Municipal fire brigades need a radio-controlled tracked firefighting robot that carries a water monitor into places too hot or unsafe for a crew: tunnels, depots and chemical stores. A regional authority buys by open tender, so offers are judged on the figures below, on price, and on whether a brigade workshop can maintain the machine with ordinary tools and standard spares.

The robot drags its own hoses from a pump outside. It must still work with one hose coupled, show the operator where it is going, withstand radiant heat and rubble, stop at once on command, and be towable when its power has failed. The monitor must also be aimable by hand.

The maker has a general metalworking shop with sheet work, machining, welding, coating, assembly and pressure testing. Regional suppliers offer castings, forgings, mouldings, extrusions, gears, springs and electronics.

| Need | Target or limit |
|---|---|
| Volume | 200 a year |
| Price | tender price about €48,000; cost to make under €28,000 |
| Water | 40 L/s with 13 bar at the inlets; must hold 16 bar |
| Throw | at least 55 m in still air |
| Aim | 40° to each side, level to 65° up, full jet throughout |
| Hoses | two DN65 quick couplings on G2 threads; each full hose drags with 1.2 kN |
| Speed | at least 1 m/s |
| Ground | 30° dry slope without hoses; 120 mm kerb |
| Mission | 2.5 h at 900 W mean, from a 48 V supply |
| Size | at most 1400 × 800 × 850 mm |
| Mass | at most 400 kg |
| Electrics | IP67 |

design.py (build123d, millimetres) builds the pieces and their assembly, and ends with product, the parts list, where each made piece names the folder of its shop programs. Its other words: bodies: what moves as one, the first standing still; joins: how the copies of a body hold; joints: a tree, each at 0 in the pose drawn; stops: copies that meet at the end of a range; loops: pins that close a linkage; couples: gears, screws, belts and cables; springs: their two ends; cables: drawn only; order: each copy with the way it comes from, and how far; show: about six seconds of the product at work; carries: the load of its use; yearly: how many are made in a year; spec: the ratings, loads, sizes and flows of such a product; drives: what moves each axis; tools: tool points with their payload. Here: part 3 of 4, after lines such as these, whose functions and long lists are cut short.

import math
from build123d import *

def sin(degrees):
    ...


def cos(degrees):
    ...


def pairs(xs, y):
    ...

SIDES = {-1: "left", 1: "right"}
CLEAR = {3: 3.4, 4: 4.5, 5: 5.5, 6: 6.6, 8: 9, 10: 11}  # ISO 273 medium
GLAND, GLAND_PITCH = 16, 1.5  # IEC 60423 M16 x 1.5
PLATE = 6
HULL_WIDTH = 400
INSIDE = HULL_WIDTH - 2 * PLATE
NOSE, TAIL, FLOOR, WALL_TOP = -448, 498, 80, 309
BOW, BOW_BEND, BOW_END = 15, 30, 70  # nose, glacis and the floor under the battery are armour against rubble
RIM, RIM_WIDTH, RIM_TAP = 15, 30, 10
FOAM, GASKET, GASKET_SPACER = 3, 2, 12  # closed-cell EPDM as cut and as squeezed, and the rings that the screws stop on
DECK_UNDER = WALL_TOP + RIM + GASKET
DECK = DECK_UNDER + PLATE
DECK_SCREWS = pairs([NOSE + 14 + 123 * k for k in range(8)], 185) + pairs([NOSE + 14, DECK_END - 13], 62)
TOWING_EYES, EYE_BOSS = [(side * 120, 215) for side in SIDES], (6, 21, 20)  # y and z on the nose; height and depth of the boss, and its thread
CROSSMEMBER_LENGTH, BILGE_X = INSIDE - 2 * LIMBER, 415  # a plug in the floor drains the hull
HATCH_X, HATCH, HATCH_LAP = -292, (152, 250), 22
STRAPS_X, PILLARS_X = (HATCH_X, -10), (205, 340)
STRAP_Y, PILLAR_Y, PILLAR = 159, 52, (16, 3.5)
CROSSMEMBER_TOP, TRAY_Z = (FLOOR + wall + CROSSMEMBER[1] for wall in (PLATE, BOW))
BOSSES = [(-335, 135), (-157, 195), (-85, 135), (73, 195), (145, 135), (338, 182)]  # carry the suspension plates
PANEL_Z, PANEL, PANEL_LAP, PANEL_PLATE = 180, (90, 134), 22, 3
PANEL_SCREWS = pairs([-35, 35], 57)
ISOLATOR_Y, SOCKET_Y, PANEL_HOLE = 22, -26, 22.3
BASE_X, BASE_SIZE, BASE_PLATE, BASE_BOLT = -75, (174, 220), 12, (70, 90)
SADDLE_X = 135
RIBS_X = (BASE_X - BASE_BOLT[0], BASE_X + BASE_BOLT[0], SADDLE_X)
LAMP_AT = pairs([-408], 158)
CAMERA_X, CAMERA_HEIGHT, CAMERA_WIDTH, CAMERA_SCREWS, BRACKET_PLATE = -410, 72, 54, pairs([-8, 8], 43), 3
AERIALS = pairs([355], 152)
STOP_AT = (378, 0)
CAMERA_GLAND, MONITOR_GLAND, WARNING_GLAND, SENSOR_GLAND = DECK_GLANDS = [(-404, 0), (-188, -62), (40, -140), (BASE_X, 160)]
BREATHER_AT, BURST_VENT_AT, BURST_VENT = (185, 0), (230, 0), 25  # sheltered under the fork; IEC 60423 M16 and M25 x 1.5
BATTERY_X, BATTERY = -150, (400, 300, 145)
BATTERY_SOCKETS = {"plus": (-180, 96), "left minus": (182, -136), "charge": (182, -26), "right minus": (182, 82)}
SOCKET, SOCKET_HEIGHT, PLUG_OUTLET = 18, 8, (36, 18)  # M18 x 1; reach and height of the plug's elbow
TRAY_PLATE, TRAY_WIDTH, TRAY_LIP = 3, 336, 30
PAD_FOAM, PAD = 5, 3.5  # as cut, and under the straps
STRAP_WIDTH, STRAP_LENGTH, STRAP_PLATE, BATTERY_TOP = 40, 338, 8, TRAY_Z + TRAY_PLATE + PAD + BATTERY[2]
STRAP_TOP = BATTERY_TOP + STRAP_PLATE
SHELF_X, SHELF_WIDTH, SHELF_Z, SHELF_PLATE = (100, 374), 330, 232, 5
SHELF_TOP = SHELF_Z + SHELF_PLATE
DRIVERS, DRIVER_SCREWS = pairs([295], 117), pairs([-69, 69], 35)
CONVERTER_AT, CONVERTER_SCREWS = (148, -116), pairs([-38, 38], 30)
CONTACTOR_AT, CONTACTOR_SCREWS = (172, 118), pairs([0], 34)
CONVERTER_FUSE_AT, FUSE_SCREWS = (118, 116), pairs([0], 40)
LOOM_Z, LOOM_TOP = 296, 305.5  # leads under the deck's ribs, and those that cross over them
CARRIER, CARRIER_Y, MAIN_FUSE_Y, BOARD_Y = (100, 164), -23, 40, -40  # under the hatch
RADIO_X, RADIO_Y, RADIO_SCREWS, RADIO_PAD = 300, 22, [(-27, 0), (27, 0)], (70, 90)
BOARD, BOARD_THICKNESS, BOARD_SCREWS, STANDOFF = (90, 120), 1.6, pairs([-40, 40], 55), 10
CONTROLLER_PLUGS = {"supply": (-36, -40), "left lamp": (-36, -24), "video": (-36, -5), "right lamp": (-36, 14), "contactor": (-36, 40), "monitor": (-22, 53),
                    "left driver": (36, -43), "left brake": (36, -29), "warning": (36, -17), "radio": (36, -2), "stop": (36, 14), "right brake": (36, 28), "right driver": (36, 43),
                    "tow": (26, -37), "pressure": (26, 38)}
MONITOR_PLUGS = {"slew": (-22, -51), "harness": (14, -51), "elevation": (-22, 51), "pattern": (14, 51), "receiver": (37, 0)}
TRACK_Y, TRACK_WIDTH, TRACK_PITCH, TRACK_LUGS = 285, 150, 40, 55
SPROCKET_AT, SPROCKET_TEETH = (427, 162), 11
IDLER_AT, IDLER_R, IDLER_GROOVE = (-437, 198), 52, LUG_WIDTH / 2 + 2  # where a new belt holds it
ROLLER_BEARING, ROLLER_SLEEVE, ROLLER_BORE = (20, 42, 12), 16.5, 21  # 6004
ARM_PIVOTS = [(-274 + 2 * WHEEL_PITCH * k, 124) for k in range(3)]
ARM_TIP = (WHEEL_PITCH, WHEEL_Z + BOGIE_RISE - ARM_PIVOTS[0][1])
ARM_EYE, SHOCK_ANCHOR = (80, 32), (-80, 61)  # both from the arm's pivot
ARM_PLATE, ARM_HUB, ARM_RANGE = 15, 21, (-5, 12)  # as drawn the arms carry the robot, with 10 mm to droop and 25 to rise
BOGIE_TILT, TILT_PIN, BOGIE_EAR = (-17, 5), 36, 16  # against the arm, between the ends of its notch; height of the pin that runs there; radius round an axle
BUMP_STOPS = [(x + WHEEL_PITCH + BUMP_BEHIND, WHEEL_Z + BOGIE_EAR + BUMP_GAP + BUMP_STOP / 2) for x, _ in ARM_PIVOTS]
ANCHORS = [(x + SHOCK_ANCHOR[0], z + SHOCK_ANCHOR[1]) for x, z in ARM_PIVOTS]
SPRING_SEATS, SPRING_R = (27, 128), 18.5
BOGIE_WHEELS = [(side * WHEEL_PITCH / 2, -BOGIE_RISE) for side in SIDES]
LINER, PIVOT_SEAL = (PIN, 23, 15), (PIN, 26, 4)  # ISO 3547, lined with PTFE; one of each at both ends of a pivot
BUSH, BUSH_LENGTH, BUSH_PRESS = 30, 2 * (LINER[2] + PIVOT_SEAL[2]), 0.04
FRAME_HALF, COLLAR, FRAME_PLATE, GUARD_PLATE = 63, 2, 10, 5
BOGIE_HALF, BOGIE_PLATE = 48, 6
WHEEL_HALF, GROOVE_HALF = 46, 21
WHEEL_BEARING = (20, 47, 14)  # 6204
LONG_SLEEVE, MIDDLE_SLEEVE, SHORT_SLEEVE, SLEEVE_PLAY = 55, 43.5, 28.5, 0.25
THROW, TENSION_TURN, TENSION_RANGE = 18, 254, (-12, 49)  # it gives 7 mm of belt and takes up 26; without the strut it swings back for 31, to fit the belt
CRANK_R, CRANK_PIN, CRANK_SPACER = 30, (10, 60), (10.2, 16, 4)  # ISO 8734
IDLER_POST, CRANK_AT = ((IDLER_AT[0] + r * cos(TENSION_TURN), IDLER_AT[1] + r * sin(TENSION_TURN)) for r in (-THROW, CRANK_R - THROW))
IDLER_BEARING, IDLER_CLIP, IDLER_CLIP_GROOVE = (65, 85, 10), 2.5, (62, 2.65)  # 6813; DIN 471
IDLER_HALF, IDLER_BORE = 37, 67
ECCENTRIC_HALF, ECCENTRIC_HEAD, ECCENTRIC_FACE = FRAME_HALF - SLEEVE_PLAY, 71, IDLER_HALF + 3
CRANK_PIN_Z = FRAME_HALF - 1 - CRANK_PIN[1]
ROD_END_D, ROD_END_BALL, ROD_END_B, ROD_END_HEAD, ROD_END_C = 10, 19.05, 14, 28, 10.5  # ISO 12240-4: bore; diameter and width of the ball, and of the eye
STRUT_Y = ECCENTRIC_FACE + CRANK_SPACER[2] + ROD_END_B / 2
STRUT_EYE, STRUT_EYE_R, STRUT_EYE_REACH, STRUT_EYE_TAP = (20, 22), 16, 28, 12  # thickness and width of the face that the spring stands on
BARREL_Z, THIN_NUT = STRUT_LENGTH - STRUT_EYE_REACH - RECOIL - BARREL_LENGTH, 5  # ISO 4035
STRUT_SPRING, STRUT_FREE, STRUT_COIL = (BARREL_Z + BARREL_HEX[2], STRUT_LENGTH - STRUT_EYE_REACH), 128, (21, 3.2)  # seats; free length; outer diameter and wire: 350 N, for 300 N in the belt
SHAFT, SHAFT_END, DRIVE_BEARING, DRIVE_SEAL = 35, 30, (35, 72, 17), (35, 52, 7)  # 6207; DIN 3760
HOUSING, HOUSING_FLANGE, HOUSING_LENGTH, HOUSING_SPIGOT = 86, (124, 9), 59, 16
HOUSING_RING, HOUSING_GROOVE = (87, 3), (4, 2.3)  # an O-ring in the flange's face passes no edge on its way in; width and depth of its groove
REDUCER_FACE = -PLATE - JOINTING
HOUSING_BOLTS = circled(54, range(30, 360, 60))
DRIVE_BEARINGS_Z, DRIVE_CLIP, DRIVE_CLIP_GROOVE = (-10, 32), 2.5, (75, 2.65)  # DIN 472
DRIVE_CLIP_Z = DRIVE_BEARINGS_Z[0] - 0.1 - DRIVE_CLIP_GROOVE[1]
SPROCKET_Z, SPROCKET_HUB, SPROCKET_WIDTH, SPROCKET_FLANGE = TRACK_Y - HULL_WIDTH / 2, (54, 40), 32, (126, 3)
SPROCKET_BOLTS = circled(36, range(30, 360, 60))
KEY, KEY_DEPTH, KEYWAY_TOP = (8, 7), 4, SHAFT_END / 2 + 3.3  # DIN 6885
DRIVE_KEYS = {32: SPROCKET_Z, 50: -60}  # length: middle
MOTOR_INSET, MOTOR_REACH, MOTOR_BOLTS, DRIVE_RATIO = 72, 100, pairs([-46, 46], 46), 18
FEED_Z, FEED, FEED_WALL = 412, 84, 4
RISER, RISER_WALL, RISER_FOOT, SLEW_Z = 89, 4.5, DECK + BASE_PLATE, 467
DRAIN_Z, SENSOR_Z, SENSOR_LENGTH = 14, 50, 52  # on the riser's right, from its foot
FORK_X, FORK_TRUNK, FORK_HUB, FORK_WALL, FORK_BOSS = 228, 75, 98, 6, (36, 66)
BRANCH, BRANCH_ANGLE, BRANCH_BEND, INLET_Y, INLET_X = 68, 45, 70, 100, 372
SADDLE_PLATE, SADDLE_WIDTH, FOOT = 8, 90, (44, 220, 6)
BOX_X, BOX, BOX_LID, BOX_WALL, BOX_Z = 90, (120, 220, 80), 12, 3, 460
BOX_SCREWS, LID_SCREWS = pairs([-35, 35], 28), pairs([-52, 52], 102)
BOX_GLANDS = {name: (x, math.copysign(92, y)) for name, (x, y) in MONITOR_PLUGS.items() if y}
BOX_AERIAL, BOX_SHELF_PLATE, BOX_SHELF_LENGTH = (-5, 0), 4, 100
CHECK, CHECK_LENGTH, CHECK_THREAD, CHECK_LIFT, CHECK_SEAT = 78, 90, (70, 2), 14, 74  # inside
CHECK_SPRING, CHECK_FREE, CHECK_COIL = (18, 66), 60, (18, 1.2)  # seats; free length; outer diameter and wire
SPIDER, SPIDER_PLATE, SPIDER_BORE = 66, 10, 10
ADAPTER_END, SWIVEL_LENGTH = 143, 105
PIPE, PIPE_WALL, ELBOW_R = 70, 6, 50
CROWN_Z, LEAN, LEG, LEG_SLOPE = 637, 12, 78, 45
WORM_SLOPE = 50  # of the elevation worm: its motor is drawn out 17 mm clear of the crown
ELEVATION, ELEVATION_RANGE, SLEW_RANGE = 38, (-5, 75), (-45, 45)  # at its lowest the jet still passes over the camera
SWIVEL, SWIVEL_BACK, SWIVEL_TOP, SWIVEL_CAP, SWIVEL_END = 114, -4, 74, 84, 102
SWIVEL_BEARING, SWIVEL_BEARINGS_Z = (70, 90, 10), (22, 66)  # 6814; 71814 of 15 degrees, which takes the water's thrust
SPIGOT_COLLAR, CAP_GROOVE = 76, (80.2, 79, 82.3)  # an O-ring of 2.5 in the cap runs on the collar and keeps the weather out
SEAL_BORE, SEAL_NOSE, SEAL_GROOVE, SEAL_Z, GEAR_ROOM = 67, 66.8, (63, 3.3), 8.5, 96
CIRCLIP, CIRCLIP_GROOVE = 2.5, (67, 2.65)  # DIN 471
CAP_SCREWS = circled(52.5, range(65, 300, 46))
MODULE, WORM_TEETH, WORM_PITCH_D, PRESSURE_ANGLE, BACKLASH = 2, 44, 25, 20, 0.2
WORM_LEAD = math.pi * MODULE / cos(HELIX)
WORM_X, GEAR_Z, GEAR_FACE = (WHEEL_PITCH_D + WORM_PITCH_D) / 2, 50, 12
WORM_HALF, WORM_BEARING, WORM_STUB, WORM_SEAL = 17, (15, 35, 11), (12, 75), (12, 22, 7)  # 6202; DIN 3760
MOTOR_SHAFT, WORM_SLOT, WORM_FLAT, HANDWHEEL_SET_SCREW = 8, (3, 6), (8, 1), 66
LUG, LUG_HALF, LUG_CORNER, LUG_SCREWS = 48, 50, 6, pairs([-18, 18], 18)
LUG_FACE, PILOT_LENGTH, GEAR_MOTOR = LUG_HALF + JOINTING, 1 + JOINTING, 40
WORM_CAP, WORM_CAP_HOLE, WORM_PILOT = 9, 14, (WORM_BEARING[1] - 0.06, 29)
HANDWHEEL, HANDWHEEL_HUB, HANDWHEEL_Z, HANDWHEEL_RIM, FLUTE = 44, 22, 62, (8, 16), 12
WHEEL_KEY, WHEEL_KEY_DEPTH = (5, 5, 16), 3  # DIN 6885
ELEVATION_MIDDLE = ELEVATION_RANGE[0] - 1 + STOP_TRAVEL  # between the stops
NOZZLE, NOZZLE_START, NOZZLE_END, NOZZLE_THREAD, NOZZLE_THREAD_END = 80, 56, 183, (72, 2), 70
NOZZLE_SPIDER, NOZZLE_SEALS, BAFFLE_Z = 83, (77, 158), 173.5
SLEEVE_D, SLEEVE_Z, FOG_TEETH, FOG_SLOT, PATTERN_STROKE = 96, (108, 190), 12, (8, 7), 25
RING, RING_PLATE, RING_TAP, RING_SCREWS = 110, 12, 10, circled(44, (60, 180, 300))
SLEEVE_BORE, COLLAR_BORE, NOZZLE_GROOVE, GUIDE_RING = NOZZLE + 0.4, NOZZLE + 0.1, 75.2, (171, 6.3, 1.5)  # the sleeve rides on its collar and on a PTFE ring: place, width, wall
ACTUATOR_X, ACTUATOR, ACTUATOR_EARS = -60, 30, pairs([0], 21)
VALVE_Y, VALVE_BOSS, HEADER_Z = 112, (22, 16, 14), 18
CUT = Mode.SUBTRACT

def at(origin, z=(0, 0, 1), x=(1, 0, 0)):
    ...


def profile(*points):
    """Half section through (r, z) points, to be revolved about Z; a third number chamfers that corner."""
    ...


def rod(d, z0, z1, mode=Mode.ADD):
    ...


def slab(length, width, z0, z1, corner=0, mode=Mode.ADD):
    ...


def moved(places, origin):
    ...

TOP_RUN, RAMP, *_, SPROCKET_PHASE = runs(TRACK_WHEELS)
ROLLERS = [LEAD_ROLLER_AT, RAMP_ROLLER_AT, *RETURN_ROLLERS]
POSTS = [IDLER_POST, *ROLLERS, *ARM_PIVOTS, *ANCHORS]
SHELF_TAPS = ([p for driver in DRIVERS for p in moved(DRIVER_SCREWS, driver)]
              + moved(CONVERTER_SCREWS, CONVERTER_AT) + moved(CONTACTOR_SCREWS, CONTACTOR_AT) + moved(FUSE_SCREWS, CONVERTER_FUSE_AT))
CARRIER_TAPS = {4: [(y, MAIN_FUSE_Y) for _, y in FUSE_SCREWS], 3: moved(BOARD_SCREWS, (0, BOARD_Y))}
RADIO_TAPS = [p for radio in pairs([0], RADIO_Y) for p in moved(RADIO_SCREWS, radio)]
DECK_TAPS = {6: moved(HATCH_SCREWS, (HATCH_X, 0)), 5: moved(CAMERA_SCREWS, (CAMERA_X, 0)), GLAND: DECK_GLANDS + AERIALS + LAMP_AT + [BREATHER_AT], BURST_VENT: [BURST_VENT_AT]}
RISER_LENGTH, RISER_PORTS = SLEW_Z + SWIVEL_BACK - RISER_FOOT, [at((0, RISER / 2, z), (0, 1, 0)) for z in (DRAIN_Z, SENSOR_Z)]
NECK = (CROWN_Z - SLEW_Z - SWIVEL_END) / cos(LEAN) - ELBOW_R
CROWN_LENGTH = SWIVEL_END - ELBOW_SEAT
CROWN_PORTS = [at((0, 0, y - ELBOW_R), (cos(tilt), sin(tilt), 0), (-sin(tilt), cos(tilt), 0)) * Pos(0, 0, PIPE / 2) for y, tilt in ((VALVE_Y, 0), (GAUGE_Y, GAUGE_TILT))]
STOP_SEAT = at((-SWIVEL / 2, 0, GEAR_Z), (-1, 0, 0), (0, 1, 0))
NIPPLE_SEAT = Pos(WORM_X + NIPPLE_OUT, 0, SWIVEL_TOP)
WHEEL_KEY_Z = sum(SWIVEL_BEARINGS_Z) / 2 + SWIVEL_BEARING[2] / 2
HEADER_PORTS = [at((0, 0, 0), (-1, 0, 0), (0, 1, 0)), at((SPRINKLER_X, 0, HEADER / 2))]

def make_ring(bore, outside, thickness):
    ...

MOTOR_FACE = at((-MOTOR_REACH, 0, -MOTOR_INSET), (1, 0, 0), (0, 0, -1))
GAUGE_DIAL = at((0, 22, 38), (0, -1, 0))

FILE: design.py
def make_box_base():
    height = BOX[2] - BOX_LID
    with BuildPart() as base:
        slab(*BOX[:2], 0, height, 8)
        slab(BOX[0] - 2 * BOX_WALL, BOX[1] - 2 * BOX_WALL, BOX_WALL + 1, height, 5, CUT)
        with Locations(*LID_SCREWS):
            rod(12, 1, height)
            rod(4, height - 12, height, CUT)
        with Locations(*BOARD_SCREWS):
            rod(6, 1, BOX_WALL + STANDOFF)
            rod(3, BOX_WALL + STANDOFF - 7, BOX_WALL + STANDOFF, CUT)
        with Locations(*BOX_SCREWS):
            rod(CLEAR[4], 0, BOX_WALL + 1, CUT)
        with Locations(*BOX_GLANDS.values()):
            rod(GLAND, 0, BOX_WALL + 1, CUT)
    return base.part


def make_box_lid():
    with BuildPart() as lid:
        slab(*BOX[:2], 0, BOX_LID, 8)
        fillet(lid.edges().group_by(Axis.Z)[-1], 2)
        slab(BOX[0] - 2 * BOX_WALL, BOX[1] - 2 * BOX_WALL, 0, BOX_LID - BOX_WALL - 1, 5, CUT)
        with Locations(*LID_SCREWS):
            rod(12, 0, BOX_LID - 3)
            rod(CLEAR[4], 0, BOX_LID, CUT)
        with Locations(BOX_AERIAL):
            rod(GLAND, 0, BOX_LID, CUT)
    return lid.part


def make_stop_body():
    with BuildPart() as body:
        revolve(profile((0, -13), (11, -13), (11, 0), (14.75, 0), (14.75, 11, 1), (9.1, 11), (9.1, 5), (0, 5)))
    return body.part


def make_stop_head():
    with BuildPart() as head:
        rod(40, 20, 39)
        fillet(head.edges().group_by(Axis.Z)[-1], 9.5)
        rod(18, 10, 20)
    return head.part


def make_stop_contacts():
    with BuildPart() as contacts:
        slab(29.5, 29.5, -19, -13, 2)
        slab(20, 38, -47, -19)
    return contacts.part


def make_ring_nut():
    with BuildPart() as nut:
        add(make_ring(22, 29, 6))
        with PolarLocations(14.5, 12):
            rod(2.9, 0, 6, CUT)
    return nut.part


def make_isolator():
    with BuildPart() as isolator:
        revolve(profile((0, -45), (10.5, -45), (10.5, -12), (11, -12), (11, 0), (17, 0), (17, 5), (12, 10), (0, 10)))
        slab(32, 8, 10, 20, 3)
    return isolator.part


def make_charging_socket():
    """With its screw cap."""
    with BuildPart() as socket:
        revolve(profile((0, -24), (10, -24), (10, -12), (11, -12), (11, 0), (15, 0), (15, 3), (13, 3), (13, 15, 2), (0, 15)))
    return socket.part


# ---------------------------------------------------------------- where each copy stands, and the order of assembly

PLACES, BODIES, JOINS, ORDER = {}, {"hull": []}, [], []
JOINTS, STOPS, LOOPS, COUPLES, SPRINGS, DRIVES = [], [], [], [], [], []
X, Y, Z = Vector(1, 0, 0), Vector(0, 1, 0), Vector(0, 0, 1)


def listed(vector):
    return [round(v, 4) + 0.0 for v in vector]


def point(place, x=0, y=0, z=0):
    return (place * Pos(x, y, z)).position


def heading(place, way=Z):
    return point(place, *way) - place.position


def on(place, points, z=0):
    return [place * Pos(x, y, z) for x, y in points]


def lifted(place, z):
    return place * Pos(0, 0, z)


def flipped(place, z=0):
    return place * at((0, 0, z), -Z)


def across(side, x, z, y, turn=0):
    """A round piece whose axis points outward, y from the robot's middle plane."""
    return at((x, side * y, z), side * Y) * Rot(0, 0, turn)


def upright(side, x, z, y, thickness, turn=0):
    """A plate drawn as seen from the left, its inner face y from the middle plane."""
    return at((x, side * (y + thickness / 2) + thickness / 2, z), -Y) * Rot(0, 0, turn)


def put(piece, place, body):
    PLACES.setdefault(piece, []).append(place)
    BODIES.setdefault(body, []).append(f"{piece}-{len(PLACES[piece])}")
    return BODIES[body][-1]


def copies(piece, shape):
    return [place * shape for place in PLACES[piece]]


def joint(name, kind, parent, origin, axis, **more):
    JOINTS.append({"name": name, "type": kind, "on": parent, "moves": name, "at": listed(origin), "axis": listed(axis), **more})


def stop(name, value, *between):
    STOPS.append({"joint": name, "at": value, "between": list(between)})


class Group:
    """What is put together on one bench, step by step."""

    def __init__(self, name, body="hull", steps=None):
        self.name, self.body, self.steps = name, body, [] if steps is None else steps

    def step(self, names, way=None, travel=60, **how):
        self.steps.append({"put": names, **({"from": listed(way), "travel": travel} if self.steps and way and "path" not in how else {}), **how})

    def fit(self, piece, *places, body=None, way=Z, travel=60, **how):
        """Copies of one piece, each from the given way of its own axes. A kind of join, such as weld=[copies], joins each to those copies."""
        joins = {kind: how.pop(kind) for kind in ("weld", "press", "glue", "snap") if kind in how}
        names, last = [], None
        for place in places:
            names.append(put(piece, place, body or self.body))
            JOINS.extend([names[-1], other, kind] for kind, others in joins.items() for other in others)
            if last and heading(place, way) == last:
                self.steps[-1]["put"].append(names[-1])
            else:
                self.step(names[-1:], None if "in_place" in how else heading(place, way), travel, **how)
            last = heading(place, way)
        return names[0] if len(names) == 1 else names

    def unit(self, place, *parts, way=Z, travel=60):
        """The parts of one bought unit: (piece, body) or (piece, body, place within the unit)."""
        names = [put(piece, place * within[0] if within else place, body) for piece, body, *within in parts]
        self.step(names[:], heading(place, way), travel)
        return names

    def bearing(self, size, place, inner, outer, **how):
        return self.unit(place, (f"Bearing {size} inner ring", inner), (f"Bearing {size} outer ring", outer), **how)

    def take(self, group, way=None, travel=60, **how):
        ORDER.append({"group": group.name, "steps": group.steps})
        self.step([f"@{group.name}"], way, travel, **how)


ROBOT, HERE = Group("robot", steps=ORDER), Location()


def build_hull():
    """The six bosses of a side are welded in after the long seams, screwed to a flat jig that holds their faces in one plane."""
    bottom = ROBOT.fit("Hull bottom", HERE)
    bow = ROBOT.fit("Hull bow", HERE, way=-X, weld=[bottom])
    for floor, wall, xs in ((bow, BOW, STRAPS_X), (bottom, PLATE, PILLARS_X)):
        ROBOT.fit("Crossmember", *[Pos(x, 0, FLOOR + wall) for x in xs], travel=260, weld=[floor])
    sides = {side: ROBOT.fit("Hull side", upright(side, 0, 0, INSIDE / 2, PLATE), way=-side * Z, weld=[bottom, bow]) for side in SIDES}
    ROBOT.fit("Hull rim", Pos(0, 0, WALL_TOP), weld=[bottom, bow, *sides.values()])
    for side, plate in sides.items():
        ROBOT.fit("Hull boss", *[across(side, x, z, HULL_WIDTH / 2) for x, z in BOSSES], weld=[plate])
    eyes = [at((NOSE, y, z), -X, Z) for y, z in TOWING_EYES]
    ROBOT.fit("Eye boss", *eyes, weld=[bow])
    ROBOT.fit("Eye bolt", *[lifted(eye, EYE_BOSS[0]) for eye in eyes])
    ROBOT.fit("Drain plug", flipped(Pos(BILGE_X, 0, FLOOR)))

def build_drive(side):
    name, rotor = f"{SIDES[side]} sprocket", f"{SIDES[side]} rotor"
    wall = across(side, *SPROCKET_AT, HULL_WIDTH / 2)
    turned, face = wall * Rot(0, 0, -side * SPROCKET_PHASE), wall * MOTOR_FACE
    geared = Group(f"{SIDES[side]} geared motor")
    case, output, pinion = geared.unit(wall, ("Reducer case", "hull"), ("Reducer output", name, wall.inverse() * turned), ("Reducer input", rotor, MOTOR_FACE))
    motor = geared.unit(face, ("Drive stator", "hull"), ("Drive rotor", rotor), ("Drive brake", "hull"), ("Drive encoder", "hull"), way=-Z)
    geared.fit("Cap screw M8x25", *on(flipped(face, -12), MOTOR_BOLTS), travel=40)
    geared.fit("Reducer gasket", lifted(wall, REDUCER_FACE))
    ROBOT.take(geared, path=[listed(5 * Z - 35 * side * Y), listed(-100 * X), listed(260 * Z)])

    cartridge = Group(f"{SIDES[side]} drive shaft", name)
    shaft = cartridge.fit("Drive shaft", turned)
    for z, way in zip(DRIVE_BEARINGS_Z, (-Z, Z)):
        JOINS.append([cartridge.bearing(6207, lifted(wall, z), name, "hull", way=way, travel=120)[0], shaft, "press"])
    housing = cartridge.fit("Bearing housing", wall, body="hull", travel=130)
    cartridge.fit("Bore circlip 72", lifted(wall, DRIVE_CLIP_Z), body="hull", way=-Z, travel=110, snap=[housing])
    cartridge.fit("Shaft seal", lifted(wall, HOUSING_LENGTH - DRIVE_SEAL[2]), body="hull", press=[housing])
    cartridge.fit("O-ring 87x3", lifted(wall, HOUSING_GROOVE[1] / 2), body="hull", way=-Z, travel=110)
    for length, middle in DRIVE_KEYS.items():
        cartridge.fit(f"Key 8x7x{length}", turned * at((SHAFT_END / 2 - KEY_DEPTH, 0, middle), X, Z))
    ROBOT.take(cartridge, side * Y, 130)
    ROBOT.fit("Cap screw M8x30", *on(wall, HOUSING_BOLTS, HOUSING_FLANGE[1]))

    wheel, middle = Group(f"{SIDES[side]} flanged sprocket", name), lifted(turned, SPROCKET_Z)
    sprocket = wheel.fit("Sprocket", middle)
    for half in (middle, flipped(middle)):
        wheel.fit("Sprocket flange", lifted(half, SPROCKET_WIDTH / 2))
        wheel.fit("Button screw M8x16", *on(half, SPROCKET_BOLTS, SPROCKET_WIDTH / 2 + SPROCKET_FLANGE[1]))
    ROBOT.take(wheel, side * Y)
    ROBOT.fit("Shaft washer", lifted(middle, SPROCKET_HUB[1] / 2), body=name)
    ROBOT.fit("Button screw M10x25", lifted(middle, SPROCKET_HUB[1] / 2 + 6), body=name)

    joint(name, "hinge", "hull", middle.position, -Y)
    joint(rotor, "hinge", "hull", face.position, X)
    COUPLES.append({"follows": rotor, "drive": name, "ratio": side * DRIVE_RATIO, "between": [pinion, output], "unit": True})
    DRIVES.append({"joint": name, "by": motor[:2], "rated": 78, "peak": 155, "speed": 1000, "brake": True})
    return name, sprocket


def build_wheel(name, place, bogie):
    group, halves = Group(name, name), (place, flipped(place))
    wheel = group.fit("Road wheel", place)
    tyres = group.fit("Tyre", *[lifted(half, GROOVE_HALF) for half in halves], glue=[wheel])
    for half in halves:
        JOINS.append([group.bearing(6204, lifted(half, WHEEL_HALF - WHEEL_BEARING[2]), bogie, name)[1], wheel, "press"])
        if half is place:
            group.fit("Bearing spacer", place, body=bogie, way=-Z, travel=100)
    joint(name, "hinge", bogie, place.position, -Y)
    return group, tyres[-1]


def line_pivot(group, place, half, host):
    """A liner and then a seal, packed with grease, are pressed into each end."""
    for end in (place, flipped(place)):
        group.fit("Pivot liner", lifted(end, half - PIVOT_SEAL[2] - LINER[2]), press=[host])
        group.fit("Pivot seal", lifted(end, half - PIVOT_SEAL[2]), press=[host])


def build_idler(side):
    name, place = f"{SIDES[side]} idler", across(side, *IDLER_AT, TRACK_Y, -side * TENSION_TURN)
    crank = Group(f"{SIDES[side]} eccentric", f"{SIDES[side]} eccentric")
    eccentric = crank.fit("Eccentric", place)
    line_pivot(crank, place * Pos(-THROW, 0), ECCENTRIC_HALF, eccentric)
    crank.fit("Crank pin", place * Pos(CRANK_R - THROW, 0, CRANK_PIN_Z), press=[eccentric])
    crank.fit("Crank spacer", place * Pos(CRANK_R - THROW, 0, ECCENTRIC_FACE))
    group = Group(name, name)
    idler = group.fit("Idler", place)
    for half in (place, flipped(place)):
        JOINS.append([group.bearing(6813, lifted(half, IDLER_HALF - IDLER_BEARING[2]), crank.body, name)[1], idler, "press"])
    group.take(crank, side * Y, 130)
    group.fit("Circlip 65", lifted(place, -IDLER_HALF - IDLER_CLIP), body=crank.body, way=-Z)
    joint(crank.body, "hinge", "hull", point(place, -THROW), Y, range=list(TENSION_RANGE))
    joint(name, "hinge", crank.body, place.position, -Y)
    return group, idler, eccentric


def build_strut(side, eccentric):
    """It keeps the belt taut as the bogies move. A knock on the idler, or the pull of reversing, ends with the barrel on the eye."""
    name, slider, crank = (f"{SIDES[side]} {part}" for part in ("strut", "strut barrel", "eccentric"))
    pin_at, post_at = (Vector(x, side * (TRACK_Y + STRUT_Y), z) for x, z in (CRANK_AT, ARM_PIVOTS[0]))
    line = (post_at - pin_at).normalized()
    axis, post = at(pin_at, line, Y.cross(line)), at(post_at, side * Y, -line)
    group = Group(name, name)
    eye = group.fit("Strut eye", lifted(post, -STRUT_EYE[0] / 2))
    group.fit("Pivot liner", lifted(post, -LINER[2] / 2), press=[eye])
    group.fit("Strut rod", flipped(axis, STRUT_SPRING[1]))
    spring = group.fit("Strut spring", lifted(axis, STRUT_SPRING[0]), way=-Z, travel=120)
    barrel = group.fit("Strut barrel", lifted(axis, BARREL_Z), body=slider, way=-Z, travel=120)
    screw = Group(f"{SIDES[side]} jack screw", slider)
    screw.unit(axis * Rot(0, 180, 0), ("Rod end", slider), ("Rod end ball", crank))
    nut = screw.fit("Thin nut M10", lifted(axis, BARREL_Z - THIN_NUT) * Rot(0, 0, 90))
    group.take(screw, -line)
    joint(name, "hinge", "hull", post_at, -Y)
    joint(slider, "slide", name, post_at, -line)
    LOOPS.append({"between": [slider, crank], "at": listed(pin_at), "axis": listed(-Y)})
    SPRINGS.append({"copy": spring, "from": [slider, listed(point(axis, z=STRUT_SPRING[0]))], "to": [name, listed(point(axis, z=STRUT_SPRING[1]))]})
    stop(crank, TENSION_RANGE[0], barrel, eye)
    stop(crank, TENSION_RANGE[1], eccentric, nut)
    return group


def build_roller(name, place):
    group = Group(name, name)
    roller = group.fit("Roller", place)
    for half in (place, flipped(place)):
        JOINS.append([group.bearing(6004, lifted(half, WHEEL_HALF - ROLLER_BEARING[2]), "hull", name)[1], roller, "press"])
    joint(name, "hinge", "hull", place.position, -Y)
    return group, roller


def build_bogie(side, number):
    """Swing arm, shock absorber and two wheels."""
    arm, bogie, shock, plunger = (f"{SIDES[side]} {part} {number + 1}" for part in ("arm", "bogie", "shock", "shock rod"))
    pivot, anchor = ARM_PIVOTS[number], ANCHORS[number]
    tip, eye = moved([ARM_TIP, ARM_EYE], pivot)
    pivot_at, anchor_at, tip_at, eye_at = (Vector(x, side * TRACK_Y, z) for x, z in (pivot, anchor, tip, eye))
    line = (eye_at - anchor_at).normalized()
    joint(arm, "hinge", "hull", pivot_at, -Y, range=list(ARM_RANGE))
    joint(bogie, "hinge", arm, tip_at, -Y, range=list(BOGIE_TILT), holds_by="load", after={arm: 6})
    joint(shock, "hinge", "hull", anchor_at, -Y)
    joint(plunger, "slide", shock, anchor_at, -line)
    LOOPS.append({"between": [plunger, arm], "at": listed(eye_at), "axis": listed(-Y)})

    sprung, flat, pin = Group(arm, arm), upright(side, *pivot, TRACK_Y - ARM_PLATE / 2, ARM_PLATE), across(side, *eye, TRACK_Y)
    lever = sprung.fit("Swing arm", flat)
    for bush in on(flat, [(0, 0), ARM_TIP], ARM_PLATE / 2):
        line_pivot(sprung, bush, BUSH_LENGTH / 2, sprung.fit("Arm bush", bush, way=-Z, press=[lever]))
    damper = sprung.unit(at(anchor_at, line, Y.cross(line)), ("Shock body", shock), ("Shock rod", plunger), ("Shock spring", shock, Pos(0, 0, SPRING_SEATS[0])), way=-X)
    sprung.fit("Shoulder screw", lifted(pin, 12.5), body=plunger)
    sprung.fit("Lock nut M8", flipped(pin, -12.5), body=plunger)
    SPRINGS.append({"copy": damper[2], "from": [shock, listed(anchor_at + line * SPRING_SEATS[0])], "to": [plunger, listed(anchor_at + line * SPRING_SEATS[1])]})
    for end in ARM_RANGE:
        stop(arm, end, *damper[:2])

    group, rims = Group(bogie, bogie), {}
    centre, tilt, *hubs = (across(side, x, z, TRACK_Y) for x, z in moved([(0, 0), (0, TILT_PIN), *BOGIE_WHEELS], tip))
    group.fit("Bogie plate", upright(side, *tip, TRACK_Y - BOGIE_HALF - BOGIE_PLATE, BOGIE_PLATE))
    _, tilt_pin = group.fit("Bogie pin", centre, tilt)
    for end in BOGIE_TILT:
        stop(bogie, end, tilt_pin, lever)
    group.fit("Wheel axle", *hubs)
    group.fit("Flanged screw M10x20", *[flipped(p, -BOGIE_HALF - BOGIE_PLATE) for p in (centre, tilt, *hubs)])
    group.fit("Shim ring", *[lifted(hub, -BOGIE_HALF) for hub in hubs], travel=120)
    for k, hub in enumerate(hubs):
        wheel, rims[f"{SIDES[side]} wheel {2 * number + k + 1}"] = build_wheel(f"{SIDES[side]} wheel {2 * number + k + 1}", hub, bogie)
        group.take(wheel, side * Y, 120)
    group.fit("Shim ring", *[lifted(hub, WHEEL_HALF) for hub in hubs])
    group.fit("Short sleeve", lifted(centre, -BUSH_LENGTH / 2 - SLEEVE_PLAY - SHORT_SLEEVE), travel=120)
    group.take(sprung, side * Y, 120)
    group.fit("Short sleeve", lifted(centre, BUSH_LENGTH / 2 + SLEEVE_PLAY))
    group.fit("Bogie plate", upright(side, *tip, TRACK_Y + BOGIE_HALF, BOGIE_PLATE), way=-side * Z)
    group.fit("Flanged screw M10x20", *[lifted(p, BOGIE_HALF + BOGIE_PLATE) for p in (centre, tilt, *hubs)])
    return group, rims


def build_running_gear(side, drive, sprocket):
    inner, out = TRACK_Y - FRAME_HALF - COLLAR - FRAME_PLATE, side * Y
    pins, bumps = ([across(side, x, z, TRACK_Y) for x, z in places] for places in (POSTS, BUMP_STOPS))
    frame = Group(f"{SIDES[side]} side frame")
    frame.fit("Suspension plate", upright(side, 0, 0, inner, FRAME_PLATE))
    frame.fit("Post", *pins)
    frame.fit("Inner bump stop", *[lifted(bump, -FRAME_HALF - COLLAR) for bump in bumps])
    frame.fit("Flanged screw M10x20", *[flipped(pin, inner - TRACK_Y) for pin in pins + bumps])
    ROBOT.take(frame, out, 160)
    ROBOT.fit("Flanged screw M10x20", *[across(side, x, z, inner + FRAME_PLATE) for x, z in BOSSES], travel=170)

    def sleeves(inboard, pivots, end=FRAME_HALF - SLEEVE_PLAY):
        for piece, length, posts in (("Long sleeve", LONG_SLEEVE, ANCHORS), ("Roller sleeve", ROLLER_SLEEVE, ROLLERS)):
            ROBOT.fit(piece, *[across(side, x, z, TRACK_Y + (-end if inboard else end - length)) for x, z in posts], travel=180)
        ROBOT.fit("Middle sleeve", *[lifted(flipped(pivot) if inboard else pivot, end - MIDDLE_SLEEVE) for pivot in pivots], way=-Z if inboard else Z, travel=180)

    pivots = [across(side, x, z, TRACK_Y) for x, z in ARM_PIVOTS]
    idler, rim, eccentric = build_idler(side)
    rims = {idler.name: rim}
    ROBOT.take(idler, out, 180)
    sleeves(True, pivots)
    for number in range(len(ARM_PIVOTS)):
        bogie, wheels = build_bogie(side, number)
        ROBOT.take(bogie, out, 180)
        rims.update(wheels)
    for k, (x, z) in enumerate(ROLLERS, 1):
        roller, rim = build_roller(f"{SIDES[side]} roller {k}", across(side, x, z, TRACK_Y))
        ROBOT.take(roller, out, 180)
        rims[roller.name] = rim
    sleeves(False, pivots[1:])
    ROBOT.fit("Strut sleeve", lifted(pivots[0], BUSH_LENGTH / 2 + SLEEVE_PLAY))
    track = ROBOT.fit("Track", upright(side, 0, 0, TRACK_Y, 0), in_place="wound")  # over the sprocket first, then over the idler, which is swung back
    ROBOT.take(build_strut(side, eccentric), out)
    ROBOT.fit("Crank spacer", across(side, *CRANK_AT, TRACK_Y + STRUT_Y + ROD_END_B / 2), body=f"{SIDES[side]} eccentric")
    ROBOT.fit("Shim ring", lifted(pivots[0], STRUT_Y + STRUT_EYE[0] / 2))
    guard = Group(f"{SIDES[side]} guard")
    guard.fit("Side guard", upright(side, 0, 0, TRACK_Y + FRAME_HALF, GUARD_PLATE))
    guard.fit("Outer bump stop", *[flipped(bump, FRAME_HALF) for bump in bumps])
    guard.fit("Flanged screw M10x20", *[lifted(bump, FRAME_HALF + GUARD_PLATE) for bump in bumps])
    ROBOT.take(guard, out)
    ROBOT.fit("Flanged screw M10x20", *[lifted(pin, FRAME_HALF + GUARD_PLATE) for pin in pins])
    COUPLES.extend({"follows": name, "drive": drive, "between": [rim, sprocket], "belt": track} for name, rim in rims.items())


BATTERY_PLUGS = {name: Location((BATTERY_X + x, y, BATTERY_TOP), 0 if x > 0 else 180) for name, (x, y) in BATTERY_SOCKETS.items()}


def build_electrics():
    tray, ties = TRAY_Z + TRAY_PLATE, pairs(STRAPS_X, STRAP_Y)
    bed = ROBOT.fit("Battery tray", Pos(BATTERY_X, 0, TRAY_Z), travel=250)
    ROBOT.fit("Battery pad", *[Pos(x, 0, tray) for x in STRAPS_X], travel=250, glue=[bed])
    ROBOT.fit("Battery", Pos(BATTERY_X, 0, tray + PAD), travel=250)
    ROBOT.fit("Battery pillar", *on(HERE, ties, tray), travel=250)
    ROBOT.fit("Battery strap", Pos(STRAPS_X[1], 0, BATTERY_TOP), travel=100)

    carrier, top = Group("controller"), Pos(HATCH_X, 0, STRAP_TOP)
    carrier.fit("Controller carrier", lifted(top, -STRAP_PLATE))
    carrier.fit("Fuse holder", top * Location((0, MAIN_FUSE_Y), 90))
    carrier.fit("Cap screw M4x8", *on(top, CARRIER_TAPS[4], 3))
    carrier.fit("Standoff", *on(top, CARRIER_TAPS[3]))
    carrier.fit("Controller board", top * Pos(0, BOARD_Y, STANDOFF))
    carrier.fit("Cap screw M3x6", *on(top, CARRIER_TAPS[3], STANDOFF + BOARD_THICKNESS))
    ROBOT.take(carrier, Z, 100)
    ROBOT.fit("Cap screw M8x170", *on(HERE, ties, STRAP_TOP), travel=250)
    ROBOT.fit("Battery plug", *BATTERY_PLUGS.values(), travel=100)

    shelf, top = Group("electronics"), Pos(0, 0, SHELF_TOP)
    shelf.fit("Electronics plate", Pos(0, 0, SHELF_Z))
    for piece, places in (("Motor driver", DRIVERS), ("Converter", [CONVERTER_AT]), ("Contactor", [CONTACTOR_AT]), ("Converter fuse", [CONVERTER_FUSE_AT])):
        shelf.fit(piece, *on(top, places))
    shelf.fit("Cap screw M4x8", *on(top, SHELF_TAPS, 3), travel=70)
    ROBOT.fit("Pillar", *on(HERE, pairs(PILLARS_X, PILLAR_Y), CROSSMEMBER_TOP), travel=250)
    ROBOT.take(shelf, Z, 120)
    ROBOT.fit("Cap screw M8x150", *on(top, pairs(PILLARS_X, PILLAR_Y)), travel=250)

    panel, seat = Group("switch panel"), at((TAIL, 0, PANEL_Z), X, -Z)
    panel.fit("Rear panel", lifted(seat, GASKET))
    for piece, y in (("Isolator", ISOLATOR_Y), ("Charging socket", SOCKET_Y)):
        panel.fit(piece, seat * Pos(0, y, GASKET + PANEL_PLATE))
        panel.fit("Ring nut", flipped(seat * Pos(0, y), GASKET))
    ROBOT.fit("Panel gasket", seat)
    ROBOT.fit("Gasket spacer", *on(seat, PANEL_SCREWS))
    ROBOT.take(panel, X)
    ROBOT.fit("Button screw M6x12", *on(seat, PANEL_SCREWS, GASKET + PANEL_PLATE))


def build_deck():
    """Aerials, radios, camera and stop button are wired on the bench, with the deck on edge, and the outside leads are drawn through their glands.
    What goes to the controller is tied along to the hatch, and plugged in there once the deck is down, as are the lamps beside it and the battery's plus."""
    deck, top = Group("deck"), Pos(0, 0, DECK)
    plate = deck.fit("Deck", Pos(0, 0, DECK_UNDER))
    deck.fit("Deck rib", *[Pos(x, 0, DECK_UNDER) for x in RIBS_X], way=-Z, weld=[plate])
    pad = flipped(Pos(RADIO_X, 0, DECK_UNDER))
    deck.fit("Radio pad", pad, weld=[plate])
    for piece, side in (("Control radio", 1), ("Video radio", -1)):
        deck.fit(piece, pad * Pos(0, side * RADIO_Y, PLATE))
    deck.fit("Cap screw M4x8", *on(pad, RADIO_TAPS, PLATE + 3))
    button = top * Pos(*STOP_AT)
    collar, head = deck.unit(button, ("Stop button", "hull"), ("Stop button head", "stop button"))
    deck.fit("Ring nut", flipped(button, -PLATE))
    deck.fit("Stop button contacts", button, way=-Z)
    joint("stop button", "slide", "hull", button.position, -Z, range=[0, 5])
    deck.fit("Cable gland", *on(top, DECK_GLANDS))
    for piece, place in (("Control aerial", AERIALS[0]), ("Video aerial", AERIALS[1]), ("Breather", BREATHER_AT), ("Burst vent", BURST_VENT_AT)):
        deck.fit(piece, top * Pos(*place))
    foot, camera = top * Pos(CAMERA_X, 0), at((CAMERA_X, 0, DECK + CAMERA_HEIGHT), -X, Z)
    deck.fit("Camera bracket", *[foot * Rot(0, 0, side * 90) for side in SIDES])
    deck.fit("Button screw M5x8", *on(foot, CAMERA_SCREWS, BRACKET_PLATE), travel=100)
    deck.unit(camera, ("Camera", "hull"), ("Camera window", "hull"), way=X)
    deck.fit("Button screw M5x10", *[across(side, CAMERA_X, DECK + CAMERA_HEIGHT, CAMERA_WIDTH / 2 + BRACKET_PLATE) for side in SIDES], travel=30)
    ROBOT.fit("Deck gasket", Pos(0, 0, WALL_TOP + RIM))
    ROBOT.fit("Gasket spacer", *on(HERE, DECK_SCREWS, WALL_TOP + RIM))
    ROBOT.take(deck, Z)
    ROBOT.fit("Button screw M6x16", *on(top, DECK_SCREWS))
    for lamp in on(top, LAMP_AT):
        ROBOT.unit(lamp, ("Lamp", "hull"), ("Lamp lens", "hull", at((-45, 0, 50), -X, Y)))
    ROBOT.fit("Hatch gasket", top * Pos(HATCH_X, 0))
    ROBOT.fit("Gasket spacer", *on(top, DECK_TAPS[6]))
    ROBOT.fit("Hatch", top * Pos(HATCH_X, 0, GASKET))
    ROBOT.fit("Button screw M6x14", *on(top, DECK_TAPS[6], GASKET + PLATE))


# The waterway's frames
SLEW = Pos(BASE_X, 0, SLEW_Z)
DRAIN, SENSOR = (Pos(BASE_X, 0, RISER_FOOT) * port for port in RISER_PORTS)
INLETS = {side: at((INLET_X, side * INLET_Y, FEED_Z), X, Y) for side in SIDES}
NECK_WAY, LEG_WAY, JET = Vector(sin(LEAN), 0, cos(LEAN)), Vector(-cos(LEG_SLOPE), 0, -sin(LEG_SLOPE)), Vector(-cos(ELEVATION), 0, sin(ELEVATION))
NECK_FOOT = point(SLEW, z=SWIVEL_END)
CROWN = NECK_FOOT + NECK_WAY * (NECK + ELBOW_R)
CROWN_TUBE = at(CROWN + Y * ELBOW_R, Y, Z)
TRUNNION = CROWN + LEG_WAY * (LEG + 2 * ELBOW_R)
ELEVATOR = at(TRUNNION + Y * (ELBOW_R + SWIVEL_END), -Y, (-sin(WORM_SLOPE), 0, cos(WORM_SLOPE)))
ELEVATOR_TURN = ELEVATION_MIDDLE - ELEVATION
MUZZLE = at(TRUNNION, JET, Y.cross(JET))
WORM = at((WORM_X, 0, GEAR_Z), Y)
BOX_AT = Pos(BOX_X, 0, BOX_Z)


def bend(start, way, toward):
    return at(start + toward * ELBOW_R, way.cross(toward), -toward)


def sidelong(place, lift, way, reach=140):
    return {"path": [listed(heading(place, lift * Z)), listed(heading(place, reach * way))]}


def dress_spigot(group, frame, fixed, turn=0):
    """Cap, bearings, worm wheel and seal go on from the spigot's nose. turn: how far it stands from the middle of its travel."""
    turning, nose, keyed = group.body, {"way": -Z, "travel": 100}, frame * Rot(0, 0, turn)
    cap = Group(f"{turning} cap", fixed)
    cap.fit("Swivel cap", frame)
    cap.fit("O-ring 76x2.5", lifted(frame, sum(CAP_GROOVE[1:]) / 2))
    group.take(cap, heading(frame, -Z), 100)
    group.bearing(71814, lifted(frame, SWIVEL_BEARINGS_Z[1]), turning, fixed, **nose)
    group.fit("Key 5x5x16", keyed * at((SWIVEL_BEARING[0] / 2 - WHEEL_KEY_DEPTH, 0, WHEEL_KEY_Z), X, Z), travel=25)
    wheel = group.fit("Worm wheel", lifted(keyed, GEAR_Z), **nose)
    group.bearing(6814, lifted(frame, SWIVEL_BEARINGS_Z[0]), turning, fixed, **nose)
    group.fit("Circlip 70", lifted(frame, SWIVEL_BEARINGS_Z[0] - CIRCLIP), **nose)
    group.fit("O-ring 63x2.5", lifted(frame, SEAL_Z + SEAL_GROOVE[1] / 2), **nose)
    return wheel


def close_swivel(group, frame, turning, housing, wheel, sense, covered, turn=0):
    """The worm is screwed into mesh last. covered: the cap's screws that lie under a bend, and the side that they come from."""
    fixed, name, axis = group.body, f"{turning} worm", frame * WORM
    meshed = axis * Rot(0, 0, -WORM_TEETH * turn)
    for k, place in reversed(list(enumerate(on(frame, CAP_SCREWS, SWIVEL_CAP)))):
        group.fit("Cap screw M5x20", place, travel=220, **(sidelong(place, 21, covered[k]) if k in covered else {}))
    group.fit("Set screw M8x16", frame * STOP_SEAT, travel=20)
    group.fit("Grease nipple", frame * NIPPLE_SEAT, travel=15)
    worm = group.fit("Worm", meshed, body=name, way=-Z, travel=135, lead=WORM_LEAD, at=listed(axis.position))
    for half in (axis, flipped(axis)):
        JOINS.append([group.bearing(6202, lifted(half, LUG_HALF - 1 - WORM_BEARING[2]), name, fixed, travel=40)[0], worm, "press"])
        group.fit("Lug gasket", lifted(half, LUG_HALF), travel=30)
    cap = group.fit("Worm cap", lifted(axis, LUG_FACE), travel=30)
    group.fit("Worm seal", flipped(axis, LUG_FACE + WORM_CAP), way=-Z, travel=30, press=[cap])
    group.fit("Cap screw M4x16", *on(axis, LUG_SCREWS, LUG_FACE + WORM_CAP), travel=30)
    group.fit("Handwheel", lifted(meshed, HANDWHEEL_Z), body=name, travel=30)
    group.fit("Set screw M4x6", meshed * at((HANDWHEEL_HUB / 2, 0, HANDWHEEL_SET_SCREW), X, Y), body=name, travel=20)
    motor = group.unit(lifted(axis, -LUG_FACE) * Rot(0, 0, 180), ("Gear motor", fixed), ("Gear motor shaft", name, Rot(0, 0, -WORM_TEETH * turn)), way=-Z, travel=40)
    group.fit("Cap screw M4x12", *on(flipped(axis), LUG_SCREWS, LUG_FACE + 5), travel=180)
    joint(name, "hinge", fixed, axis.position, heading(axis))
    COUPLES.append({"follows": name, "drive": turning, "ratio": sense * WORM_TEETH, "between": [worm, wheel]})
    # Greased, the worm passes on 30 % of the motor's 5 N m at a friction of 0.17; the flanks then bear 315 MPa (DIN 3996), of 425 that the bronze allows
    DRIVES.append({"joint": turning, "by": motor, "rated": 65, "peak": 70, "speed": 6, "brake": True})  # no brake: the worm locks itself


def build_outlet():
    group = Group("outlet", "elevation")
    spigot = group.fit("Swivel spigot", ELEVATOR * Rot(0, 0, ELEVATOR_TURN))
    elbow = group.fit("Elbow", bend(TRUNNION + Y * ELBOW_R, -Y, JET), way=Y, weld=[spigot])
    nipple = group.fit("Outlet nipple", MUZZLE, weld=[elbow])
    group.fit("Actuator bracket", lifted(MUZZLE, ELBOW_R), weld=[nipple])
    return group, dress_spigot(group, ELEVATOR, "slew", ELEVATOR_TURN)


def build_loop():
    """Welded in a jig that takes spigot and housing on their finished seats, in copper chills, and clocks the housing by a mandrel through its worm tunnel."""
    group = Group("loop", "slew")
    spigot = group.fit("Swivel spigot", SLEW)
    last = group.fit("Neck", at(NECK_FOOT, NECK_WAY, Y.cross(NECK_WAY)), weld=[spigot])
    last = group.fit("Elbow", bend(NECK_FOOT + NECK_WAY * NECK, NECK_WAY, Y), way=Y, weld=[last])
    last = group.fit("Crown tube", CROWN_TUBE, weld=[last])
    group.fit("Valve boss", *[CROWN_TUBE * port for port in CROWN_PORTS], weld=[last])
    last = group.fit("Elbow", bend(CROWN + Y * (ELBOW_R + CROWN_LENGTH), Y, LEG_WAY), way=Y, weld=[last])
    knee = CROWN + Y * (2 * ELBOW_R + CROWN_LENGTH) + LEG_WAY * ELBOW_R
    last = group.fit("Leg tube", at(knee, LEG_WAY, Y), weld=[last])
    last = group.fit("Elbow", bend(knee + LEG_WAY * LEG, LEG_WAY, -Y), way=Y, weld=[last])
    housing = group.fit("Swivel housing", ELEVATOR, travel=10, weld=[last])
    joint("slew", "hinge", "hull", SLEW.position, Z, range=list(SLEW_RANGE))
    joint("elevation", "hinge", "slew", TRUNNION, Y, range=[end - ELEVATION for end in ELEVATION_RANGE])
    outlet, wheel = build_outlet()
    group.fit("Cap gasket", lifted(ELEVATOR, SWIVEL_TOP), travel=20)
    group.take(outlet, -Y, 80)
    close_swivel(group, ELEVATOR, "elevation", housing, wheel, 1, {0: Y, 5: X - Y}, ELEVATOR_TURN)
    return group, dress_spigot(group, SLEW, "hull")


def build_manifold():
    group, axis = Group("manifold"), Pos(0, 0, FEED_Z)
    base = group.fit("Base plate", Pos(BASE_X, 0, DECK))
    riser = group.fit("Riser", Pos(BASE_X, 0, RISER_FOOT), weld=[base])
    housing = group.fit("Swivel housing", SLEW, weld=[riser])
    pipe = group.fit("Feed pipe", axis * Pos(BASE_X, 0), way=X, weld=[riser])
    saddle = group.fit("Saddle", axis * at((SADDLE_X - SADDLE_PLATE / 2, 0, 0), X, Y), way=-Y, weld=[pipe])
    group.fit("Saddle foot", Pos(SADDLE_X, 0, DECK), way=-Z, weld=[saddle])
    group.fit("Box shelf", axis * Location((BOX_X, 0), 90), weld=[pipe])
    fork = group.fit("Inlet fork", axis * Pos(FORK_X, 0), way=X, weld=[pipe])
    group.fit("Valve boss", DRAIN, SENSOR, weld=[riser])
    spiders = {}
    for side, inlet in INLETS.items():
        cage = Group(f"{SIDES[side]} check body")  # its spider is welded from behind, while that end is open
        body = cage.fit("Check body", inlet, weld=[fork])
        spiders[side] = cage.fit("Check spider", lifted(inlet, CHECK_SPRING[0] - SPIDER_PLATE), travel=100, weld=[body])
        group.take(cage, X)
    for side, inlet in INLETS.items():
        name = f"{SIDES[side]} check valve"
        spring = group.fit("Check spring", lifted(inlet, CHECK_SPRING[0]), travel=100)
        poppet = group.fit("Poppet", inlet, body=name, travel=100)
        screwed = Group(f"{SIDES[side]} inlet adapter")
        adapter = screwed.fit("Inlet adapter", inlet)
        screwed.fit("O-ring 67x3", lifted(inlet, CHECK_LENGTH - 2), way=-Z)
        group.take(screwed, X)
        group.fit("Hose swivel", lifted(inlet, ADAPTER_END))
        group.unit(lifted(inlet, ADAPTER_END + SWIVEL_LENGTH), ("Hose coupling", "hull"), ("Coupling ring", "hull"))
        joint(name, "slide", "hull", inlet.position, -X, range=[0, CHECK_LIFT], holds_by="load")
        stop(name, 0, poppet, adapter)
        stop(name, CHECK_LIFT, poppet, spiders[side])
        SPRINGS.append({"copy": spring, "from": ["hull", listed(point(inlet, z=CHECK_SPRING[0]))], "to": [name, listed(point(inlet, z=CHECK_SPRING[1]))]})
    group.fit("Drain plug", lifted(DRAIN, VALVE_BOSS[2]))
    group.fit("Pressure sensor", lifted(SENSOR, VALVE_BOSS[2]))
    ROBOT.take(group, Z, 300)
    ROBOT.fit("Cap screw M10x30", *on(HERE, pairs(RIBS_X[:2], BASE_BOLT[1]), RISER_FOOT))
    ROBOT.fit("Cap screw M10x25", *on(HERE, pairs(RIBS_X[2:], BASE_BOLT[1]), DECK + FOOT[2]))
    loop, wheel = build_loop()
    ROBOT.fit("Cap gasket", lifted(SLEW, SWIVEL_TOP))
    ROBOT.take(loop, Z, 100)
    close_swivel(ROBOT, SLEW, "slew", housing, wheel, -1, {0: X, 1: X})


def build_nozzle():
    fixed, seat = {"body": "elevation"}, lifted(MUZZLE, NOZZLE_SPIDER)
    ROBOT.fit("O-ring 63x2.5", lifted(MUZZLE, NOZZLE_SEALS[0] + SEAL_GROOVE[1] / 2), **fixed)
    stem = Group("stem", **fixed)
    stem.fit("Baffle stem", MUZZLE)
    stem.fit("Nozzle spider", seat, way=-Z)
    stem.fit("Lock nut M10", flipped(seat))
    ROBOT.take(stem, JET)
    ROBOT.fit("Nozzle body", MUZZLE, travel=140, **fixed)
    ROBOT.fit("O-ring 75x3", lifted(MUZZLE, NOZZLE_SEALS[1] + 2), **fixed)
    ROBOT.fit("Guide ring", lifted(MUZZLE, GUIDE_RING[0]), **fixed)
    ROBOT.fit("Baffle", MUZZLE, **fixed)
    mount = MUZZLE * Pos(ACTUATOR_X, 0)
    actuator = ROBOT.unit(mount, ("Actuator", "elevation"), ("Actuator rod", "pattern"), travel=100)
    ROBOT.fit("Cap screw M4x10", *on(mount, ACTUATOR_EARS, NOZZLE_START + 4), **fixed)
    sleeve, collar = Group("pattern sleeve", "pattern"), lifted(MUZZLE, SLEEVE_Z[0] - RING_PLATE)
    sleeve.fit("Pattern sleeve", MUZZLE)
    sleeve.fit("Sleeve collar", collar, way=-Z)
    sleeve.fit("Cap screw M4x20", *[flipped(place) for place in on(collar, RING_SCREWS)])
    ROBOT.take(sleeve, JET, 120)
    ROBOT.fit("Flanged screw M6x25", lifted(mount, SLEEVE_Z[0]), body="pattern")
    joint("pattern", "slide", "elevation", TRUNNION, JET, range=[0, PATTERN_STROKE])
    DRIVES.append({"joint": "pattern", "by": actuator, "rated": 800, "peak": 1080, "speed": 4, "brake": True})  # no brake: its screw locks itself

def build_fittings():
    seat, gauge = (lifted(CROWN_TUBE * port, VALVE_BOSS[2]) for port in CROWN_PORTS)
    header = seat * Pos(18, 0, HEADER_Z)
    valve = ROBOT.unit(seat, ("Cooling valve", "slew"), ("Cooling valve lever", "cooling valve"))
    joint("cooling valve", "hinge", "slew", seat.position, Z, range=[0, 90], holds_by=valve)
    ROBOT.fit("Spray header", header, body="slew", way=X, travel=20)
    JOINS.append([*ROBOT.unit(gauge, ("Gauge", "slew"), ("Gauge pointer", "slew", GAUGE_DIAL)), "press"])
    ROBOT.fit("Sprinkler", header * HEADER_PORTS[1], body="slew")
    ROBOT.unit(Pos(FORK_X, 0, FEED_Z + FORK_BOSS[1]), ("Warning unit", "hull"), ("Warning lens", "hull", at((31, 0, 38), X, Y)))

    box, lid = Group("control box"), lifted(BOX_AT, BOX[2] - BOX_LID)
    box.fit("Box", BOX_AT)
    box.fit("Cable gland", *[flipped(place) for place in on(BOX_AT, BOX_GLANDS.values())])
    ROBOT.take(box, Z, 100)
    ROBOT.fit("Sealing screw M4x8", *on(BOX_AT, BOX_SCREWS, BOX_WALL + 1), travel=100)
    ROBOT.fit("Monitor board", lifted(BOX_AT, BOX_WALL + STANDOFF), travel=100)
    ROBOT.fit("Cap screw M3x6", *on(BOX_AT, BOARD_SCREWS, BOX_WALL + STANDOFF + BOARD_THICKNESS), travel=100)
    ROBOT.fit("Box lid", lid)
    ROBOT.fit("Cap screw M4x20", *on(lid, LID_SCREWS, BOX_LID))
    ROBOT.fit("Box aerial", lid * Pos(*BOX_AERIAL, BOX_LID))


build_hull()
for hand, driven in [(side, build_drive(side)) for side in SIDES]:
    build_running_gear(hand, *driven)
build_electrics()
build_deck()
build_manifold()
build_nozzle()
build_fittings()



def cable(d, colour, *corners):
    """Straight runs between corners, with round bends. A corner is a point on the hull, or (body, point)."""
    bodies = [corner[0] if len(corner) == 2 else "hull" for corner in corners]
    points = [Vector(corner[1] if len(corner) == 2 else corner) for corner in corners]
    ways = [(b - a).normalized() for a, b in zip(points, points[1:])]
    through = [(bodies[0], points[0], ways[0])]
    for body, corner, before, after in zip(bodies[1:], points[1:], ways, ways[1:]):
        reach = 3.4 * d * math.tan(math.radians(before.get_angle(after) / 2))
        through += [(body, corner - before * reach, before), (body, corner + after * reach, after)]
    through.append((bodies[-1], points[-1], ways[-1]))
    return {"d": d, "finish": f"{colour} rubber", "through": [[body, listed(p), listed(way)] for body, p, way in through]}


def plug(name, z):
    """Up from a plug of the controller board."""
    x, y = CONTROLLER_PLUGS[name]
    return (HATCH_X + x, BOARD_Y + y, STRAP_TOP + STANDOFF + BOARD_THICKNESS), (HATCH_X + x, BOARD_Y + y, z)


def aft(name, x):
    """From a plug of the controller board, along under the deck's ribs to x."""
    return *plug(name, LOOM_Z), (x, BOARD_Y + CONTROLLER_PLUGS[name][1], LOOM_Z)


def battery_lead(name, x):
    """From a plug of the battery, straight on to x."""
    start = point(BATTERY_PLUGS[name], PLUG_OUTLET[0], 0, PLUG_OUTLET[1])
    return tuple(start), (x, start.Y, start.Z)


def box_plug(name, z):
    """From a plug of the monitor board, over and down through its gland to z."""
    (x, y), top = MONITOR_PLUGS[name], BOX_Z + 55
    return (BOX_X + x, y, BOX_Z + BOX_WALL + STANDOFF + BOARD_THICKNESS), (BOX_X + x, y, top), (BOX_X + x, BOX_GLANDS[name][1], top), (BOX_X + x, BOX_GLANDS[name][1], z)


def through_deck(place, below, above):
    return (*place, below), (*place, above)


def power_cables():
    return [
        cable(8, "red", *battery_lead("plus", -398), (-398, MAIN_FUSE_Y, 282), (-326, MAIN_FUSE_Y, 282)),
        cable(8, "red", (-258, MAIN_FUSE_Y, 282), (75, MAIN_FUSE_Y, 282), (75, 22, 112), (395, 22, 112), (395, 22, 180), (458, 22, 180)),
        cable(8, "red", (470, 22, 190.5), (470, 22, 246), (398, 60, 296), (224, 60, 296), (224, 118, 278), (195, 118, 278)),
        cable(6, "red", (195, 136, 256), (232, 136, 256)),
        cable(6, "red", (195, 98, 250), (217, 98, 250), (210, -100, 250), (232, -100, 250)),
        cable(6, "black", *battery_lead("left minus", 185), (210, -136, 268), (232, -136, 268)),
        cable(6, "black", *battery_lead("right minus", 180), (205, 82, 266), (232, 82, 266)),
        cable(4, "red", (149, 130, 258), (132, 130, 258)),
        cable(4, "red", (126, 82, 255), (126, -78, 255)),
        cable(4, "black", (232, -118, 252), (180, -118, 252)),
        cable(6, "orange", (479, -26, 176), (400, -26, 176), (400, -26, 110), (95, -26, 110), *battery_lead("charge", 95)[::-1]),
        cable(7, "grey", *plug("supply", 312), (-230, -96, 312), (-175, -96, 284), (60, -96, 284), (92, -96, 255), (116, -96, 255)),
        cable(4, "grey", *plug("contactor", 314), (-235, 26, 314), (-185, 26, LOOM_Z), (80, 26, LOOM_Z), (110, 40, 282), (165, 62, 266), (165, 90, 266)),
        cable(4, "yellow", *aft("stop", 200), (240, -8, 290), (STOP_AT[0] - 10, -8, 290)),
        cable(4, "blue", *aft("tow", 70), (70, -37, 112), (388, -37, 112), (388, -37, 183), (440, SOCKET_Y, 183), (479, SOCKET_Y, 183)),
    ]


def drive_cables(side):
    y = side * (HULL_WIDTH / 2 - MOTOR_INSET)
    phases = [cable(6, "orange", (x, side * 73, 260), (x, side * 36, 260), (x, side * 36, 162), (x, y - side * 63, 162)) for x in (243, 250, 257)]
    return phases + [
        cable(5, "green", (286, side * 73, 256), (286, side * 26, 256), (280, side * 26, 190), (104, side * 26, 162), (104, y - side * 30, 162)),
        cable(4, "grey", *aft(f"{SIDES[side]} brake", 86), (86, side * 58, 176), (124, side * 58, 176), (124, y - side * 49.5, 176)),
        cable(4, "violet", *aft(f"{SIDES[side]} driver", 130), (170, side * 40, 272), (245, side * 54, 272), (245, side * 73, 272)),
    ]


def signal_cables():
    aerials = [cable(3, "black", (RADIO_X + 22, side * 32, 306), (345, side * 32, 306), *through_deck(aerial, 306, DECK - 6)) for side, aerial in zip(SIDES, AERIALS)]
    receiver = BOX_X + MONITOR_PLUGS["receiver"][0]
    return aerials + [
        cable(4, "black", *plug("left lamp", LOOM_Z), *through_deck(LAMP_AT[0], LOOM_Z, DECK - 6)),
        cable(4, "black", *plug("right lamp", LOOM_Z), (-375, -26, LOOM_Z), *through_deck(LAMP_AT[1], LOOM_Z, DECK - 6)),
        cable(4, "grey", *aft("radio", 200), (240, -RADIO_Y, 306), (RADIO_X - 22, -RADIO_Y, 306)),
        cable(4, "grey", *plug("video", 314), (-235, 14, 314), (-185, 14, LOOM_Z), (200, 14, LOOM_Z), (240, 14, 306), (RADIO_X - 22, 14, 306)),
        cable(6, "black", (RADIO_X - 22, 32, 306), (240, 32, 306), (200, 32, LOOM_Z), (60, 60, LOOM_Z), (-170, 125, LOOM_Z), (-200, 125, LOOM_TOP), (-380, 125, LOOM_TOP),
              *through_deck(CAMERA_GLAND, LOOM_TOP, DECK + CAMERA_HEIGHT - 24)),
        cable(6, "black", *plug("warning", 303), (-225, -57, 303), (-200, -57, LOOM_Z), (12, -57, LOOM_Z), (40, -57, LOOM_TOP), *through_deck(WARNING_GLAND, LOOM_TOP, 388),
              (130, -150, 336), (310, -160, 336), (310, -110, 336), (205, -90, 336), (205, -70, 505), (232, -50, 516), (232, -27, 516)),
        cable(6, "black", *box_plug("harness", 400), (20, -118, 352), (-90, -66, 352), (-150, -62, 378), *through_deck(MONITOR_GLAND, LOOM_TOP, 378)[::-1], *plug("monitor", LOOM_TOP)[::-1]),
        cable(6, "black", *plug("pressure", LOOM_TOP), (-240, 17, LOOM_TOP), (-240, 65, LOOM_TOP), (-190, 90, 286), *through_deck(SENSOR_GLAND, 286, RISER_FOOT + SENSOR_Z),
              tuple(point(SENSOR, z=VALVE_BOSS[2] + SENSOR_LENGTH))),
        cable(3, "black", (receiver, 0, BOX_Z + 14.6), (receiver, 0, BOX_Z + 55), (BOX_X + BOX_AERIAL[0], 0, BOX_Z + 55), (BOX_X + BOX_AERIAL[0], 0, BOX_Z + BOX[2] - 6)),
    ]


def monitor_cables():
    slew, elevation = (point(frame * WORM, 0, GEAR_MOTOR / 2 + 6, -LUG_FACE - 101) for frame in (SLEW, ELEVATOR))
    return [
        cable(5, "black", *box_plug("slew", 418), (slew.X, slew.Y, 418), tuple(slew)),
        cable(5, "black", *box_plug("elevation", 390), (20, 110, 390), ("slew", (-90, 110, 440)), ("slew", (-100, 122, 590)), ("slew", elevation + 27 * Y), ("slew", elevation)),
        cable(5, "black", *box_plug("pattern", 365), (-30, 138, 348), (-185, 120, 348), ("elevation", point(MUZZLE, ACTUATOR_X, 0, -25)), ("elevation", point(MUZZLE, ACTUATOR_X, 0, 5))),
    ]


# ---------------------------------------------------------------- pieces

STAINLESS, STEEL, LIGHT, ACETAL, BRONZE = "stainless steel 304", "structural steel S355", "aluminium 6061-T6", "acetal (POM)", "phosphor bronze"
RED, BLACK, DARK, BRIGHT, SILVER, ZINC = "#c8241c paint", "#17181a paint", "#2c2e31 paint", "stainless steel", "aluminium", "zinc steel"
